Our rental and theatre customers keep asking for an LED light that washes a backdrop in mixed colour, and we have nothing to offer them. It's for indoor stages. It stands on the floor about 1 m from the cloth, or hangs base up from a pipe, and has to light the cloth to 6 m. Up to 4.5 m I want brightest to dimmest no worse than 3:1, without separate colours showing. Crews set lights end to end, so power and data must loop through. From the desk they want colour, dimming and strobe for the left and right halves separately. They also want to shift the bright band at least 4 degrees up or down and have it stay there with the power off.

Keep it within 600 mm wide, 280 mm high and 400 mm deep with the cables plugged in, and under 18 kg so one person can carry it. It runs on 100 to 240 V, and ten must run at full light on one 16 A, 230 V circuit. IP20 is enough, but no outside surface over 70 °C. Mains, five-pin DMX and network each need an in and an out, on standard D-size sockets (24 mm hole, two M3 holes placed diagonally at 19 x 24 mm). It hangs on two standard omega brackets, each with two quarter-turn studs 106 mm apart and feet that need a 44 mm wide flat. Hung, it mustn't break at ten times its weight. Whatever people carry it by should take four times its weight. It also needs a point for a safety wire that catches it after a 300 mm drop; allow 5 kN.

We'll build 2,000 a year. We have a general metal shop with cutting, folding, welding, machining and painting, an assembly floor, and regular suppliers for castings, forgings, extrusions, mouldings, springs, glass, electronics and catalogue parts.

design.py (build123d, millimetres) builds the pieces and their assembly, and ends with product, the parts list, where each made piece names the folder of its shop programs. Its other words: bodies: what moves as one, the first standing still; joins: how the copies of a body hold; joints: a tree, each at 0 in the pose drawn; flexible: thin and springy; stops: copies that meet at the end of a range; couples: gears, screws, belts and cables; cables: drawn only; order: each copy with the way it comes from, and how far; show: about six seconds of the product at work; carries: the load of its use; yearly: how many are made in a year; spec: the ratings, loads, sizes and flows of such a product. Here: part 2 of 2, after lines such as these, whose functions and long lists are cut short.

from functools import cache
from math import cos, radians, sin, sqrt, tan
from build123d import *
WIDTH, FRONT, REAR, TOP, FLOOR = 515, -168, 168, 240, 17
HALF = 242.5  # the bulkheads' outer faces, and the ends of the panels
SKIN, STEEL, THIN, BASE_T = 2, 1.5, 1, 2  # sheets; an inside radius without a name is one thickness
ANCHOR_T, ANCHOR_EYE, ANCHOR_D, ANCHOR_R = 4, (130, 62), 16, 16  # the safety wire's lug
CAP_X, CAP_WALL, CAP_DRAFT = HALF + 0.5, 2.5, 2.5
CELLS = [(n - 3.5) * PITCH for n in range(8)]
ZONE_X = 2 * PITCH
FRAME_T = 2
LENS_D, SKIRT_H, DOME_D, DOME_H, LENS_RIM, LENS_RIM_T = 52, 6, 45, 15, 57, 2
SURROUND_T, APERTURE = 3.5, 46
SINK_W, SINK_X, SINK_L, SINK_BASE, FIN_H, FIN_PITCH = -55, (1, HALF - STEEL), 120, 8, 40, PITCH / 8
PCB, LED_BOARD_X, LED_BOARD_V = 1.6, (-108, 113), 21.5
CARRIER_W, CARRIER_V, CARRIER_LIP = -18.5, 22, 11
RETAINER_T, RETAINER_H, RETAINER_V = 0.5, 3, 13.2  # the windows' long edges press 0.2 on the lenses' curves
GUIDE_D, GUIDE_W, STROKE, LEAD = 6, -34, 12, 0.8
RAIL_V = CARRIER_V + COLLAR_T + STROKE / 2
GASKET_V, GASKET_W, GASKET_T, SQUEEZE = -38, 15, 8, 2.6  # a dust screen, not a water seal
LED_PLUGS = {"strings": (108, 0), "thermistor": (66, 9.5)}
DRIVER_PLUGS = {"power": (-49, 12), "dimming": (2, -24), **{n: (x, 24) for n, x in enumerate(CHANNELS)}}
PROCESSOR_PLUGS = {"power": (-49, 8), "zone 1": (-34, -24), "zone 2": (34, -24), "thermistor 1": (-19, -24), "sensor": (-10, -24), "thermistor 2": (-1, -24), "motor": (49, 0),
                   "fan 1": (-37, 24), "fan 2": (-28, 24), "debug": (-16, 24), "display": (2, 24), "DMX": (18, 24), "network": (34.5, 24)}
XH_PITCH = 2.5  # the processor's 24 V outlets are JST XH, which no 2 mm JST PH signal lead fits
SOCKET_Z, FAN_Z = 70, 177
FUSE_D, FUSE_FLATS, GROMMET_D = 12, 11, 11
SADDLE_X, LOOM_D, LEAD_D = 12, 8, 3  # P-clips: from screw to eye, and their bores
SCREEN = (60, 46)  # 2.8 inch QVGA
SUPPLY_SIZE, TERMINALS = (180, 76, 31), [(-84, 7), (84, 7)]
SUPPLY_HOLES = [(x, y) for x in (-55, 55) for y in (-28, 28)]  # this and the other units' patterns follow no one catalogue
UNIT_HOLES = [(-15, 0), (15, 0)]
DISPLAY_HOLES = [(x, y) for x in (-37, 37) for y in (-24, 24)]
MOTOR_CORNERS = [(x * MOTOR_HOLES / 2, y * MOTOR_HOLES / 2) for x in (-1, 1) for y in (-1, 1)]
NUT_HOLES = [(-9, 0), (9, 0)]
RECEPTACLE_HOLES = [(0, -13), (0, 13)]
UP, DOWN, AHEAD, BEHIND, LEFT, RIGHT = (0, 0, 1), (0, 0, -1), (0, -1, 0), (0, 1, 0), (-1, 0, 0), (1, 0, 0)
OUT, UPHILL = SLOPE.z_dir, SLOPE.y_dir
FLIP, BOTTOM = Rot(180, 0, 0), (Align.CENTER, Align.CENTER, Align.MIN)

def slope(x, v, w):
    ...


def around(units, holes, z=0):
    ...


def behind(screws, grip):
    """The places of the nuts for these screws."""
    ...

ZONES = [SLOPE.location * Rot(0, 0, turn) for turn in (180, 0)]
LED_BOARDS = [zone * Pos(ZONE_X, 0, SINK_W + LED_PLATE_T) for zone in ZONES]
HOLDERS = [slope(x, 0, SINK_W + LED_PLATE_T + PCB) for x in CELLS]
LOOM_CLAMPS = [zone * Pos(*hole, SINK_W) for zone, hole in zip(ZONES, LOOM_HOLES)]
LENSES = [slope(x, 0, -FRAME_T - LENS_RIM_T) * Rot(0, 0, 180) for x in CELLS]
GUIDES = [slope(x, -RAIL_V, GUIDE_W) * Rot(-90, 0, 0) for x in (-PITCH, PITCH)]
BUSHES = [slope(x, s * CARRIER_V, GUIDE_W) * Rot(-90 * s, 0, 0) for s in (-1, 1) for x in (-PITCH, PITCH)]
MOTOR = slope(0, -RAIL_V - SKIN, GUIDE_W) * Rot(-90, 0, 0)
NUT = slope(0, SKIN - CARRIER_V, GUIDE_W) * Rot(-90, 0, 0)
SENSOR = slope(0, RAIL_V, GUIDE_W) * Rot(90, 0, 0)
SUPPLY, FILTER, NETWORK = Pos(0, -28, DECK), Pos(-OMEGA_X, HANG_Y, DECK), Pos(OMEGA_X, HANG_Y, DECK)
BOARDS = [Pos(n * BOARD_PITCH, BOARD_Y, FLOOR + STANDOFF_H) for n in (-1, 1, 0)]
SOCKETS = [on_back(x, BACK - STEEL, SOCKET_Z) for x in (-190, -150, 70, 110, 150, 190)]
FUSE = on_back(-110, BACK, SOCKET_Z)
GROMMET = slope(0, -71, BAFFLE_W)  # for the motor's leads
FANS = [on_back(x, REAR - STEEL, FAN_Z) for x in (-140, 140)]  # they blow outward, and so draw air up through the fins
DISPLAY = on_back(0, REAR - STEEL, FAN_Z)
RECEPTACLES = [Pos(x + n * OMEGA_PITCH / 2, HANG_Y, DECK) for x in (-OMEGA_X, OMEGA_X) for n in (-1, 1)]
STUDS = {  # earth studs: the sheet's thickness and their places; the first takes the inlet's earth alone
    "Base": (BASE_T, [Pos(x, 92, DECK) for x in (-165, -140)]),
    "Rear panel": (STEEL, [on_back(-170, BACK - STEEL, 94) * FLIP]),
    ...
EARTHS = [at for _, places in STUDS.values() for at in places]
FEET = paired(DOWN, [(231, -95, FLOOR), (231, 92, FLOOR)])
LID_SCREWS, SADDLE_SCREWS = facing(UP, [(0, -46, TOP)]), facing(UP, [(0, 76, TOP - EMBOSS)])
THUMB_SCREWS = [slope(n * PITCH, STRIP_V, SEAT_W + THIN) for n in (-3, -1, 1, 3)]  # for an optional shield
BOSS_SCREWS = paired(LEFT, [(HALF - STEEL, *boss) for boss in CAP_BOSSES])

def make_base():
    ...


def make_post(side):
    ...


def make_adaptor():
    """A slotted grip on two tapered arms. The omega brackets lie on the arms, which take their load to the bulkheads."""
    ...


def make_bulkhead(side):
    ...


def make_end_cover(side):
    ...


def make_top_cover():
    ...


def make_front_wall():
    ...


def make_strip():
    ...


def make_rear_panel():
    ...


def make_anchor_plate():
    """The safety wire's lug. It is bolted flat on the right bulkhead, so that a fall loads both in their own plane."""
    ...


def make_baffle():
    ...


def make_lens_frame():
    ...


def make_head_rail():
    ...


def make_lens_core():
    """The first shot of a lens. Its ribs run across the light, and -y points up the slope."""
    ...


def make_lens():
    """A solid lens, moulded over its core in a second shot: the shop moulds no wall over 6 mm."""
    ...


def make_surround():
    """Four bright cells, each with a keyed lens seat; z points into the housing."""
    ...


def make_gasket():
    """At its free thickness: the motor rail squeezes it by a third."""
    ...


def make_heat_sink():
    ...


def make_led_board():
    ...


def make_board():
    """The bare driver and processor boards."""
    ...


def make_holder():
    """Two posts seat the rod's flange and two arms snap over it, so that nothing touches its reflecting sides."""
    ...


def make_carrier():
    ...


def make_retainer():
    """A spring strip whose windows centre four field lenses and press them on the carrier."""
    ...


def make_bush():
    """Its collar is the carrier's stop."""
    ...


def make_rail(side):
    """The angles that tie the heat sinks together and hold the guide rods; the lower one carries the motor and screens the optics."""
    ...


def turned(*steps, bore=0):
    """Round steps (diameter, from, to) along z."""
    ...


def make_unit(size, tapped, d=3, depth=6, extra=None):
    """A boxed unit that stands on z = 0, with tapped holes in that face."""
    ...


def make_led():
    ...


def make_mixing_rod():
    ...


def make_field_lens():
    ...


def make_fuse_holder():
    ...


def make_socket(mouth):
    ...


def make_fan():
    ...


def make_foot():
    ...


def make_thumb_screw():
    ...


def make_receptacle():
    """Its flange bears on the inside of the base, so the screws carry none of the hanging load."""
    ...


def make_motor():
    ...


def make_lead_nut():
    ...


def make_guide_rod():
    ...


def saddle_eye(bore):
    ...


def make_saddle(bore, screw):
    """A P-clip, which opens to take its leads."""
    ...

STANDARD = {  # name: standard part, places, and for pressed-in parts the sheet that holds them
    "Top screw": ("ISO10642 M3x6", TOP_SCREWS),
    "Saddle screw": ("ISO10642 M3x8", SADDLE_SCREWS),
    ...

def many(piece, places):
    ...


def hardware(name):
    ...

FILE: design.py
if __name__ == "__main__":
    board, mains, data = make_board(), make_socket("mains"), make_socket("data")
    assembly = Compound(children=[
        Location() * make_base(),  # Base-1
        Location() * make_post(-1),  # Left post-1
        Location() * make_post(1),  # Right post-1
        Location() * make_adaptor(),  # Mounting adaptor-1
        Location() * make_bulkhead(-1),  # Left bulkhead-1

        Location() * make_bulkhead(1),  # Right bulkhead-1
        Plane((-CAP_X, 0, 0), x_dir=AHEAD, z_dir=LEFT).location * make_end_cover(-1),  # Left end cover-1
        Plane.YZ.offset(CAP_X).location * make_end_cover(1),  # Right end cover-1
        Location() * make_top_cover(),  # Top cover-1
        Location() * make_front_wall(),  # Front wall-1
        Location() * make_strip(),  # Strip-1
        Location() * make_rear_panel(),  # Rear panel-1
        Plane.YZ.offset(HALF - STEEL - ANCHOR_T).location * make_anchor_plate(),  # Anchor plate-1
        Location() * make_baffle(),  # Baffle-1
        Location() * make_lens_frame(),  # Lens frame-1
        Location() * make_head_rail(),  # Head rail-1
        Location() * make_carrier(),  # Carrier-1
        Location() * make_rail(-1),  # Motor rail-1
        Location() * make_rail(1),  # Sensor rail-1
        slope(0, GASKET_V, -FRAME_T - SURROUND_T) * FLIP * make_gasket(),  # Gasket-1
        *many(make_lens(), LENSES),  # Lens
        *many(make_lens_core(), around(LENSES, [(0, 0)], LENS_RIM_T)),  # Lens core
        *many(make_surround(), [slope(x, 0, -FRAME_T) * FLIP for x in (-ZONE_X, ZONE_X)]),  # Surround
        *many(make_retainer(), [slope(x, 0, CARRIER_W + RETAINER_H) for x in (-ZONE_X, ZONE_X)]),  # Retainer
        *many(make_heat_sink(), [zone * Pos(0, 0, SINK_W) for zone in ZONES]),  # Heat sink
        *many(make_led_board(), LED_BOARDS),  # LED board
        *many(make_holder(), HOLDERS),  # Holder
        *many(make_bush(), BUSHES),  # Bush
        *many(board, BOARDS[:2]),  # Driver board
        BOARDS[2] * board,  # Processor board-1
        *many(make_led(), [slope(x, 0, SINK_W) for x in CELLS]),  # LED
        *many(make_mixing_rod(), HOLDERS),  # Mixing rod
        *many(make_field_lens(), [slope(x, 0, CARRIER_W) for x in CELLS]),  # Field lens
        *many(make_guide_rod(), GUIDES),  # Guide rod
        MOTOR * make_motor(),  # Motor-1
        MOTOR * turned((5, -24, 42)),  # Lead screw-1
        NUT * make_lead_nut(),  # Lead nut-1
        SENSOR * turned((8, -20, 0), (11, 0, 1)),  # Position sensor-1
        SUPPLY * make_unit(SUPPLY_SIZE, SUPPLY_HOLES),  # Power supply-1
        *many(Box(12, 52, 8, align=BOTTOM), around([SUPPLY], TERMINALS, SUPPLY_SIZE[2])),  # Supply terminal
        FILTER * make_unit((46, 34, 26), UNIT_HOLES),  # Mains filter-1
        NETWORK * make_unit((56, 40, 18), UNIT_HOLES),  # Network switch-1
        DISPLAY * FLIP * make_unit((84, 58, 14), DISPLAY_HOLES, extra=FLIP * Box(*SCREEN, STEEL, align=BOTTOM)),  # Display-1
        SOCKETS[0] * mains,  # Mains inlet-1
        SOCKETS[1] * mains,  # Mains outlet-1
        SOCKETS[2] * data,  # DMX inlet-1
        SOCKETS[3] * data,  # DMX outlet-1
        *many(make_socket("network"), SOCKETS[4:]),  # Network socket
        FUSE * make_fuse_holder(),  # Fuse holder-1
        FUSE * turned((16, -STEEL - 3, -STEEL), bore=FUSE_D),  # Fuse holder nut-1
        *many(turned((9, 0, 0.8), bore=4.3), EARTHS),  # Earth tag
        behind(LID_SCREWS, SKIN)[0] * turned((7, 0, 0.8), bore=3.2),  # Lid earth tag-1

        GROMMET * turned((14, -STEEL - 1.5, -STEEL), (GROMMET_D, -STEEL, 0), (14, 0, 1.5), bore=8),  # Grommet-1
        *many(make_fan(), FANS),  # Fan
        *many(make_receptacle(), RECEPTACLES),  # Receptacle
        *many(make_foot(), FEET),  # Foot
        *many(make_thumb_screw(), THUMB_SCREWS),  # Thumb screw
        *many(make_saddle(LEAD_D, 3), behind(SADDLE_SCREWS, SKIN)),  # Cable saddle
        *many(make_saddle(LOOM_D, 4), LOOM_CLAMPS),  # Loom clamp
        *hardware("Top screw"),  # Top screw
        *hardware("Saddle screw"),  # Saddle screw
        *hardware("Saddle nut"),  # Saddle nut
        *hardware("Lid earth screw"),  # Lid earth screw
        *hardware("Lid earth nut"),  # Lid earth nut
        *hardware("Brow screw"),  # Brow screw
        *hardware("Head screw"),  # Head screw
        *hardware("Front screw"),  # Front screw
        *hardware("Strip screw"),  # Strip screw
        *hardware("Post screw"),  # Post screw
        *hardware("End screw"),  # End screw
        *hardware("Boss screw"),  # Boss screw
        *hardware("Rear screw"),  # Rear screw
        *hardware("Floor screw"),  # Floor screw
        *hardware("Adaptor screw"),  # Adaptor screw
        *hardware("Receptacle screw"),  # Receptacle screw
        *hardware("Anchor screw"),  # Anchor screw
        *hardware("Loom screw"),  # Loom screw
        *hardware("Sink screw"),  # Sink screw
        *hardware("Baffle screw"),  # Baffle screw
        *hardware("Holder screw"),  # Holder screw
        *hardware("Rail screw"),  # Rail screw
        *hardware("Guide screw"),  # Guide screw
        *hardware("Field lens screw"),  # Field lens screw
        *hardware("Lead nut screw"),  # Lead nut screw
        *hardware("Motor screw"),  # Motor screw
        *hardware("Unit screw"),  # Unit screw
        *hardware("Board screw"),  # Board screw
        *hardware("Display screw"),  # Display screw
        *hardware("Socket screw"),  # Socket screw
        *hardware("Socket nut"),  # Socket nut
        *hardware("Fan screw"),  # Fan screw
        *hardware("Fan nut"),  # Fan nut
        *hardware("Bush clip"),  # Bush clip
        *hardware("Surround nut"),  # Surround nut
        *hardware("Sensor nut"),  # Sensor nut
        *hardware("Anchor nut"),  # Anchor nut
        *hardware("Earth nut"),  # Earth nut
        *hardware("Magnet"),  # Magnet
        *hardware("Base earth stud"),  # Base earth stud
        *hardware("Rear panel earth stud"),  # Rear panel earth stud
        *hardware("Left bulkhead earth stud"),  # Left bulkhead earth stud
        *hardware("Right bulkhead earth stud"),  # Right bulkhead earth stud
        *hardware("Front wall earth stud"),  # Front wall earth stud
        *hardware("Board standoff"),  # Board standoff
        *hardware("Post nut"),  # Post nut
        *hardware("Back nut"),  # Back nut
        *hardware("Adaptor nut"),  # Adaptor nut
        *hardware("Baffle nut"),  # Baffle nut
        *hardware("Carrier standoff"),  # Carrier standoff
        *hardware("Wall nut"),  # Wall nut
        *hardware("Frame stud"),  # Frame stud
        *hardware("Frame standoff"),  # Frame standoff
        *hardware("Left seat stud"),  # Left seat stud
        *hardware("Right seat stud"),  # Right seat stud
        *hardware("Left nut M3"),  # Left nut M3
        *hardware("Left nut M4"),  # Left nut M4
        *hardware("Left nut M5"),  # Left nut M5
        *hardware("Left nut M6"),  # Left nut M6
        *hardware("Right nut M3"),  # Right nut M3
        *hardware("Right nut M4"),  # Right nut M4
        *hardware("Right nut M5"),  # Right nut M5
        *hardware("Right nut M6"),  # Right nut M6
    ])


def each(name, count):
    return [f"{name}-{n + 1}" for n in range(count)]


def put(copies, way, travel=40):
    return {"put": copies if isinstance(copies, list) else [copies], "from": list(way), "travel": travel}


def group(name, first, *steps):
    return {"group": name, "steps": [{"put": first if isinstance(first, list) else [first]}, *steps]}


def fit(*names):
    """Steps that put these standard parts in, each along its own axis."""
    steps = []
    for name in names:
        code, places = STANDARD[name][:2]
        ways = {}
        for copy, at in zip(each(name, len(places)), places):
            way = Plane(at).z_dir * (-1 if code.startswith(("STUD", "STANDOFF")) else 1)
            ways.setdefault(tuple(round(c, 4) + 0 for c in way), []).append(copy)
        steps += [put(copies, way, 16) for way, copies in ways.items()]
    return steps


def pressed(sheet):
    """The sheet with its clinch nuts, studs, standoffs and earth leads."""
    earths = [put(f"Earth {part}-{EARTHS.index(at) + 1}", Plane(at).z_dir, 16) for at in STUDS.get(sheet, (0, []))[1] for part in ("tag", "nut")]
    return group(sheet, f"{sheet}-1", *fit(*[name for name, row in STANDARD.items() if row[2:] == (sheet,)]), *earths)


def made(name, material, finish):
    return {name: {"folder": name.lower().replace(" ", "_"), "material": material, "finish": finish}}


def unit(name, finish, grams, *threads):
    return {"bought": name, "finish": finish, "grams": grams, "threads": [thread for some in threads for thread in some]}


def thread(d, spots, start, end, male=False, pitch=None):
    pitch = pitch or {2.5: 0.45, 3: 0.5, 4: 0.7, 5: 0.8, 6: 1}[d]
    return [{"male": male, "d": d, "pitch": pitch, "from": [x, y, start], "to": [x, y, end]} for x, y in spots]


def cable(d, colour, start, *rest):
    """A cable from one terminal to another, each a place whose z points out of it, by way of some points."""
    *between, end = rest
    a, b = Plane(start), Plane(end)
    points = [a.origin, *map(Vector, between), b.origin]
    ways = [a.z_dir, *[(q - p).normalized() for p, q in zip(points, points[2:])], -b.z_dir]
    return {"d": d, "finish": f"{colour} plastic", "through": [["frame", point, way] for point, way in zip(points, ways)]}


def tail(unit, depth, x=0, y=0):
    """A terminal on the back of a panel-mounted unit."""
    return unit * Pos(x, y, -depth) * FLIP


def plug(board, spot, x=0, y=0):
    return board * Pos(spot[0] + x, spot[1] + y, PCB)


def harness(cores, start, *rest, pitch=2):
    """Thin cores side by side; they end at the plug's pitch."""
    *between, end = rest
    shifts = [2 * n + 1 - cores for n in range(cores)]
    return [cable(1.5, "black" if n else "red", start * Pos(x, 0), *[Vector(point) + (x, 0, 0) for point in between], end * Pos(x * pitch / 2, 0)) for n, x in enumerate(shifts)]


def wiring():
    inlet, outlet, dmx_in, dmx_out = SOCKETS[:4]
    processor = {name: plug(BOARDS[2], spot) for name, spot in PROCESSOR_PLUGS.items()}
    earth, bond, panel, left, right, wall = around(EARTHS, [(3.8, 0)], 0.8)
    mains, bus = around([SUPPLY], TERMINALS, SUPPLY_SIZE[2] + 8)
    clip = behind(SADDLE_SCREWS, SKIN)[0] * saddle_eye(LEAD_D)
    cores = {"brown": (-6, 4), "blue": (6, 4), "green": (0, -7)}
    cables = [cable(3, colour, tail(inlet, 28, *pin), (-170, 62, SOCKET_Z + pin[1]), tail(outlet, 28, *pin)) for colour, pin in cores.items()]
    cables += [
        cable(3, "green", tail(inlet, 28, *cores["green"]), (-180, 70, 50), earth),
        cable(2.5, "green", bond, (-132, 86, 70), (-150, 84, 92), panel),
        cable(2.5, "green", bond, (-135, 60, 56), (-120, 10, 68), mains * Pos(0, 20)),
        cable(2.5, "green", bond, (-160, 78, 48), (-215, 70, 56), left),
        cable(2.5, "green", bond, (-90, 92, 44), (170, 92, 44), (216, 74, 60), right),
        cable(2.5, "green", left, (-215, 10, 85), (-211, -60, 67), (-211, -85, 65), (-211, -105, 65), wall),
        cable(2.5, "green", left, (-150, 80, 125), (-60, 60, 130), (-50, 115, 190), *[clip.position + (0, y, 0) for y in (12, -12)], (10, -20, 226),
              behind(LID_SCREWS, SKIN + 0.8)[0] * Pos(3.2, 0)),  # with a loop that lets the lid be laid aside
        cable(2.5, "brown", tail(inlet, 28, *cores["brown"]), (-150, 55, 84), tail(FUSE, 30, 3)),
        cable(2.5, "brown", tail(FUSE, 30, -3), (-125, 40, 68), FILTER * Pos(-16, 8, 26)),
        cable(2.5, "blue", tail(inlet, 28, *cores["blue"]), (-190, 30, 68), FILTER * Pos(-16, -8, 26)),
        *[cable(2.5, colour, FILTER * Pos(16, y, 26), (-112, y - 20, 68), mains * Pos(0, y)) for colour, y in (("brown", 8), ("blue", -8))],
        *harness(4, tail(MOTOR, 32), (0, -138, 105), *[(GROMMET * Pos(0, 0, w)).position for w in (10, -6)], (0, -62, 67), (30, 10, 64), processor["motor"] * Rot(0, 0, 90), pitch=XH_PITCH),
        *harness(3, tail(SENSOR, 20), (0, 0, 215), (-5, 32, 160), processor["sensor"]),
        *harness(4, tail(DISPLAY, 14), (0, 100, 140), processor["display"]),
        *harness(3, tail(dmx_in, 28, y=-4), (40, 70, 64), processor["DMX"]),
        *harness(3, tail(dmx_in, 28, y=4), (92, 66, SOCKET_Z), tail(dmx_out, 28)),
        *harness(4, NETWORK * Pos(-20, 14, 18), (90, 40, 66), processor["network"], pitch=XH_PITCH),
        *[cable(4, "grey", tail(at, 28), (at.position.X - 10, 35, 72), NETWORK * Pos(x, 14, 18)) for at, x in zip(SOCKETS[4:], (0, 20))],
    ]
    for n, (board, plugs) in enumerate(zip(BOARDS, (DRIVER_PLUGS, DRIVER_PLUGS, PROCESSOR_PLUGS))):
        for colour, y in (("red", 0), ("black", -4)):
            end = plug(board, plugs["power"], y=y)
            cables.append(cable(2.5, colour, bus * Pos(0, 20 - 5 * n + 5 * y), (80, 14 + y, 70 + 3 * n), end.position + (5, -8, 30), end))
    for n, s in enumerate((-1, 1)):
        eye = (LOOM_CLAMPS[n] * saddle_eye(LOOM_D)).position
        loom = [slope(s * 230, 29, -40).position, eye - UPHILL * 7, eye + UPHILL * 7, eye + UPHILL * 28 - OUT * 12, Vector(s * 195, 45, 165)]
        for k in range(6):  # a twin lead for each colour rises from the plug and leaves through the clamp on the heat sink
            start, shift = plug(LED_BOARDS[n], LED_PLUGS["strings"], y=2 * k - 5), Vector(1.9 * (k % 3 - 1), 0, 0) + OUT * 1.9 * (k // 3)
            cables.append(cable(1.8, "white", start, (start * Pos(0, 0, 12)).position, *[point + shift for point in loom], (s * 140, 62, 100), plug(BOARDS[n], DRIVER_PLUGS[k])))
        cables += [
            *harness(2, plug(LED_BOARDS[n], LED_PLUGS["thermistor"]) * Rot(0, 0, 90), slope(s * 196, 16, -38).position, slope(s * 214, 24, -38).position,
                     *[point - OUT * 1.9 for point in loom], processor[f"thermistor {n + 1}"]),
            *harness(7, processor[f"zone {n + 1}"], (s * 78, 23, 48), plug(BOARDS[n], DRIVER_PLUGS["dimming"])),
            *harness(2, tail(FANS[n], 25, s * 38, -32), (s * 50, 95, 115), processor[f"fan {n + 1}"], pitch=XH_PITCH),
        ]
    return cables


BLACK, ALU, MILD, AXIS = "#3a3a3e paint", "aluminium 5052-H32", "steel DC01", [(0, 0)]
SUPPLY_NAME = "enclosed power supply 100-240 V to 24 V 350 W"
STEPPER = "NEMA 11 stepper motor 24 V 4 W with M5 lead screw"
TURNS = STROKE / 2 / LEAD * 360

product = {
    "name": "Eight-lens LED cyclorama light",
    "yearly": 2000,
    "pieces": {
        **{key: row for name in ("Base", "Left post", "Right post", "Left bulkhead", "Right bulkhead", "Strip")
           for key, row in made(name, MILD, BLACK).items()},
        **made("Lens frame", "mild steel S235", BLACK),
        **made("Anchor plate", "structural steel S355", "zinc steel"),
        **made("Mounting adaptor", "structural steel S355", "#1c1c1e paint"),
        **made("Left end cover", "aluminium A380", BLACK),
        **made("Right end cover", "aluminium A380", BLACK),
        **made("Top cover", ALU, BLACK),
        **made("Front wall", ALU, BLACK),
        **made("Rear panel", ALU, BLACK),
        **made("Baffle", ALU, "aluminium"),
        **made("Carrier", ALU, "aluminium"),
        **made("Motor rail", ALU, "aluminium"),
        **made("Sensor rail", ALU, "aluminium"),
        **made("Head rail", "aluminium 6063-T6", BLACK),
        **made("Heat sink", "aluminium 6063-T6", "aluminium"),
        **made("Gasket", "foam", "black foam"),
        **made("Lens", "acrylic", "clear"),
        **made("Lens core", "acrylic", "clear"),
        "Retainer": {"folder": "retainer", "material": "stainless spring steel 301", "finish": "stainless steel", "flexible": True},
        **made("Surround", "PC-ABS", "chrome"),
        **made("Holder", "PPS-GF40", "#c8b890 plastic"),
        **made("Bush", "acetal (POM)", "white plastic"),
        **made("LED board", "FR4", "white"),
        **made("Driver board", "FR4", "green"),
        **made("Processor board", "FR4", "green"),
        "LED": {**unit("six-colour RGBBAL LED 40 W on a copper-core plate 24 x 32", "white", 11), "material": "copper"},
        "Mixing rod": {**unit("flanged glass light mixing rod, 5 x 5 to 6 x 10, 27 long, exit face frosted to 25 degrees", "clear", 3), "material": "glass"},
        "Field lens": {**unit("plano-convex glass cylinder lens 32 x 30, f 50", "clear", 13), "material": "glass"},
        "Guide rod": unit("hardened ground shaft 6 x 66, tapped M3 at both ends", "steel", 14, thread(3, AXIS, 0, 8), thread(3, AXIS, 2 * RAIL_V, 2 * RAIL_V - 8)),
        "Motor": unit(STEPPER, "black paint", 100, thread(2.5, MOTOR_CORNERS, 0, -3.5)),
        "Lead screw": unit(STEPPER, "steel", 10, thread(5, AXIS, 4, 42, male=True)),
        "Lead nut": {**unit("sprung anti-backlash lead screw nut M5", "black plastic", 3, thread(5, AXIS, 0, 14), thread(3, NUT_HOLES, 0, 6)), "material": "acetal (POM)"},
        "Position sensor": unit("analogue Hall position sensor M8 x 1, 3.3 V", "nickel", 8, thread(8, AXIS, -1, -20, male=True, pitch=1)),
        "Power supply": unit(SUPPLY_NAME, "aluminium", 680, thread(3, SUPPLY_HOLES, 0, 6)),
        "Supply terminal": unit(SUPPLY_NAME, "black plastic", 10),
        "Mains filter": unit("potted mains filter 250 V 6 A", "black plastic", 70, thread(3, UNIT_HOLES, 0, 6)),
        "Network switch": unit("10/100 Ethernet switch module with serial port and bypass, 24 V 2 W", "black plastic", 50, thread(3, UNIT_HOLES, 0, 6)),
        "Display": unit("QVGA touch display module with clock and backup cell, 3.3 V 1 W", "black plastic", 70, thread(3, DISPLAY_HOLES, 0, 6)),
        "Mains inlet": unit("locking mains inlet 250 V 16 A, D-size", "#2050b0 plastic", 20),
        "Mains outlet": unit("locking mains outlet 250 V 16 A, D-size", "grey plastic", 20),
        "DMX inlet": unit("XLR 5-pin male panel connector, D-size", "black plastic", 20),
        "DMX outlet": unit("XLR 5-pin female panel connector, D-size", "black plastic", 20),
        "Network socket": unit("RJ45 panel socket, D-size", "black plastic", 20),
        "Fuse holder": unit("panel fuse holder with fuse T 5 A 250 V", "black plastic", 10, thread(FUSE_D, AXIS, -1, -12, male=True, pitch=1)),
        "Fuse holder nut": unit("panel nut M12 x 1", "black plastic", 1, thread(FUSE_D, AXIS, -STEEL, -STEEL - 3, pitch=1)),
        "Earth tag": unit("toothed ring terminal M4", "tin", 0.35),
        "Lid earth tag": unit("toothed ring terminal M3", "tin", 0.2),
        "Grommet": unit("rubber grommet, bore 8, for an 11 mm hole in 1.5 mm sheet", "black rubber", 0.5),
        "Fan": {**unit("fan 92 x 92 x 25, 24 V 5 W", "black plastic", 100), "material": "PBT-GF30"},
        "Receptacle": unit("screw-on quarter-turn receptacle", "zinc steel", 20, thread(4, RECEPTACLE_HOLES, 0, 4)),
        "Foot": unit("rubber foot 28 x 17 with M6 stud", "black rubber", 18, thread(6, AXIS, 0, -10, male=True)),
        "Thumb screw": unit("wing thumb screw M3 x 6", "black plastic", 2, thread(3, AXIS, 0, -6, male=True)),
        "Cable saddle": unit("nylon P-clip 3 mm", "white plastic", 0.4),
        "Loom clamp": unit("nylon P-clip 8 mm", "white plastic", 0.6),
        **{name: {"bought": row[0], **({"finish": "blackened steel"} if name.endswith("screw") else {})} for name, row in STANDARD.items()},
    },
    "bodies": {
        "frame": ["Base-1"],
        "screw": ["Lead screw-1"],
        "carrier": ["Carrier-1", "Lead nut-1", "Magnet-1", *each("Field lens", 8), *each("Retainer", 2), *each("Bush", 4), *each("Bush clip", 4),
                    *each("Carrier standoff", 4), *each("Field lens screw", 4), *each("Lead nut screw", 2)],
    },
    "joins": [
        *[[copy, f"{row[2]}-1", "press"] for name, row in STANDARD.items() if row[2:] for copy in each(name, len(row[1]))],
        *[[copy, f"LED board-{n // 4 + 1}", "solder"] for n, copy in enumerate(each("LED", 8))],
        *[[rod, holder, "snap"] for rod, holder in zip(each("Mixing rod", 8), each("Holder", 8))],
        *[[lens, core, "overmould"] for lens, core in zip(each("Lens", 8), each("Lens core", 8))],
        *[["Gasket-1", copy, "glue"] for copy in each("Surround", 2)],  # self-adhesive
        ["Magnet-1", "Carrier-1", "glue"],
    ],
    "joints": [
        {"name": "motor", "type": "hinge", "on": "frame", "moves": "screw", "at": MOTOR.position, "axis": UPHILL, "range": [-TURNS, TURNS]},
        {"name": "shift", "type": "slide", "on": "frame", "moves": "carrier", "at": NUT.position, "axis": UPHILL, "range": [-STROKE / 2, STROKE / 2]},
    ],
    "couples": [{"follows": "shift", "drive": "motor", "ratio": -LEAD / 360, "between": ["Lead nut-1", "Lead screw-1"]}],
    "stops": [{"joint": "shift", "at": -STROKE / 2, "between": ["Bush-1", "Motor rail-1"]}, {"joint": "shift", "at": STROKE / 2, "between": ["Bush-3", "Sensor rail-1"]}],
    "order": [
        *[pressed(sheet) for sheet in ("Base", "Left bulkhead", "Right bulkhead", "Baffle", "Carrier", "Front wall", "Lens frame", "Rear panel")],
        group("slide", "@Carrier", put(["Bush-1", "Bush-2"], -UPHILL), put(["Bush-3", "Bush-4", "Magnet-1"], UPHILL),
              *[put(clip, -Plane(at).x_dir, 14) for clip, at in zip(each("Bush clip", 4), BUSHES)], put("Lead nut-1", -OUT),
              put(each("Field lens", 8), OUT), put(each("Retainer", 2), OUT), *fit("Lead nut screw", "Field lens screw")),
        group("sensor", "Sensor rail-1", put("Position sensor-1", -UPHILL), *fit("Sensor nut")),
        group("drive", "Motor rail-1", put(["Motor-1", "Lead screw-1"], -UPHILL, 60), *fit("Motor screw"), put("@slide", UPHILL, 70),
              put(each("Guide rod", 2), UPHILL, 80), put("@sensor", UPHILL), *fit("Guide screw")),
        *[group(f"zone {n + 1}", f"LED board-{n + 1}", put(each("LED", 8)[4 * n:4 * n + 4], -OUT)) for n in range(2)],
        *[group(f"rod {n}", f"Holder-{n}", put(f"Mixing rod-{n}", OUT)) for n in range(1, 9)],
        *[group(f"lens {n}", f"Lens core-{n}", put(f"Lens-{n}", OUT)) for n in range(1, 9)],
        group("engine", each("Heat sink", 2), put("@zone 1", OUT), put("@zone 2", OUT), *[put(f"@rod {n}", OUT) for n in range(1, 9)], *fit("Holder screw"),
              put("@drive", OUT, 60), put(each("Loom clamp", 2), OUT), *fit("Rail screw", "Loom screw")),
        group("screen", "@Baffle", put("Grommet-1", OUT)),
        group("cradle", "@Left bulkhead", put("@screen", RIGHT), put("@Right bulkhead", RIGHT), put("Anchor plate-1", LEFT), *fit("Baffle screw", "Anchor screw", "Anchor nut")),
        group("face", "@Lens frame", *[put(f"@lens {n}", -OUT) for n in range(1, 9)], put(each("Surround", 2), -OUT), *fit("Surround nut"), put("Gasket-1", -OUT),
              put("Head rail-1", OUT), *fit("Head screw"), put("@Front wall", AHEAD, 140), put("Strip-1", OUT), *fit("Strip screw"), put(each("Thumb screw", 4), OUT)),
        group("back", "@Rear panel",
              put(["Mains inlet-1", "Mains outlet-1", "DMX inlet-1", "DMX outlet-1", *each("Network socket", 2), "Display-1", *each("Fan", 2)], AHEAD),
              *fit("Display screw", "Socket screw", "Socket nut", "Fan screw", "Fan nut"),
              put("Fuse holder-1", BEHIND), put("Fuse holder nut-1", AHEAD)),
        group("lid", "Top cover-1", put(["Cable saddle-1", "Lid earth tag-1"], DOWN), *fit("Saddle screw", "Saddle nut", "Lid earth screw", "Lid earth nut")),
        {"put": ["@Base"]},
        put([*each("Receptacle", 4), "Power supply-1", *each("Supply terminal", 2), "Mains filter-1", "Network switch-1", *each("Driver board", 2), "Processor board-1"], UP, 60),
        *fit("Unit screw", "Board screw"), put("Mounting adaptor-1", DOWN), *fit("Receptacle screw"),
        put(["Left post-1", "Right post-1"], AHEAD), *fit("Post screw"),
        put("@cradle", UP, 240), *fit("Floor screw", "Adaptor screw"), put(each("Foot", 4), DOWN),
        {"put": ["@engine"], "path": [OUT * 10, -UPHILL * 14, OUT * 160]}, *fit("Sink screw"),
        put("Left end cover-1", LEFT), put("Right end cover-1", RIGHT), *fit("End screw"),
        *[{"put": [f"Boss screw-{n + 1}"], "path": [Plane(at).z_dir * 30, Vector([AHEAD, UP, BEHIND][n // 2]) * 50]} for n, at in enumerate(BOSS_SCREWS)],
        put("@face", AHEAD, 160), *fit("Front screw"), put("@back", BEHIND, 100), *fit("Rear screw"), put("@lid", UP), *fit("Top screw", "Brow screw"),
    ],
    "cables": wiring(),  # each colour's twin lead is drawn as one, and plugs and ties are left out
    "carries": [{"on": each("Receptacle", 4), "newtons": 1600}],  # ten times its weight, on the omega brackets
    "spec": {
        "volts": 230, "watts": 280, "ip": 20, "size": [515, 336, 244],
        "work": [{"drive": "motor", "by": "motor", "out": "shift", "travel": STROKE, "newtons": 5, "rated": 60}],
        "loads": [{"on": "Mounting adaptor-1", "newtons": 640, "way": UP, "at": [0, -143, FLOOR]},  # four times its weight, on the grip
                  {"on": "Anchor plate-1", "newtons": 5000, "way": DOWN, "at": [HALF - STEEL - ANCHOR_T / 2, *ANCHOR_EYE]}],  # the peak of a 300 mm fall, base up
    },
    "show": [{"light": True, "seconds": 1}, {"move": {"motor": TURNS}, "seconds": 1.5}, {"move": {"motor": -TURNS}, "seconds": 2.5}, {"move": {"motor": 0}, "seconds": 1}],
}
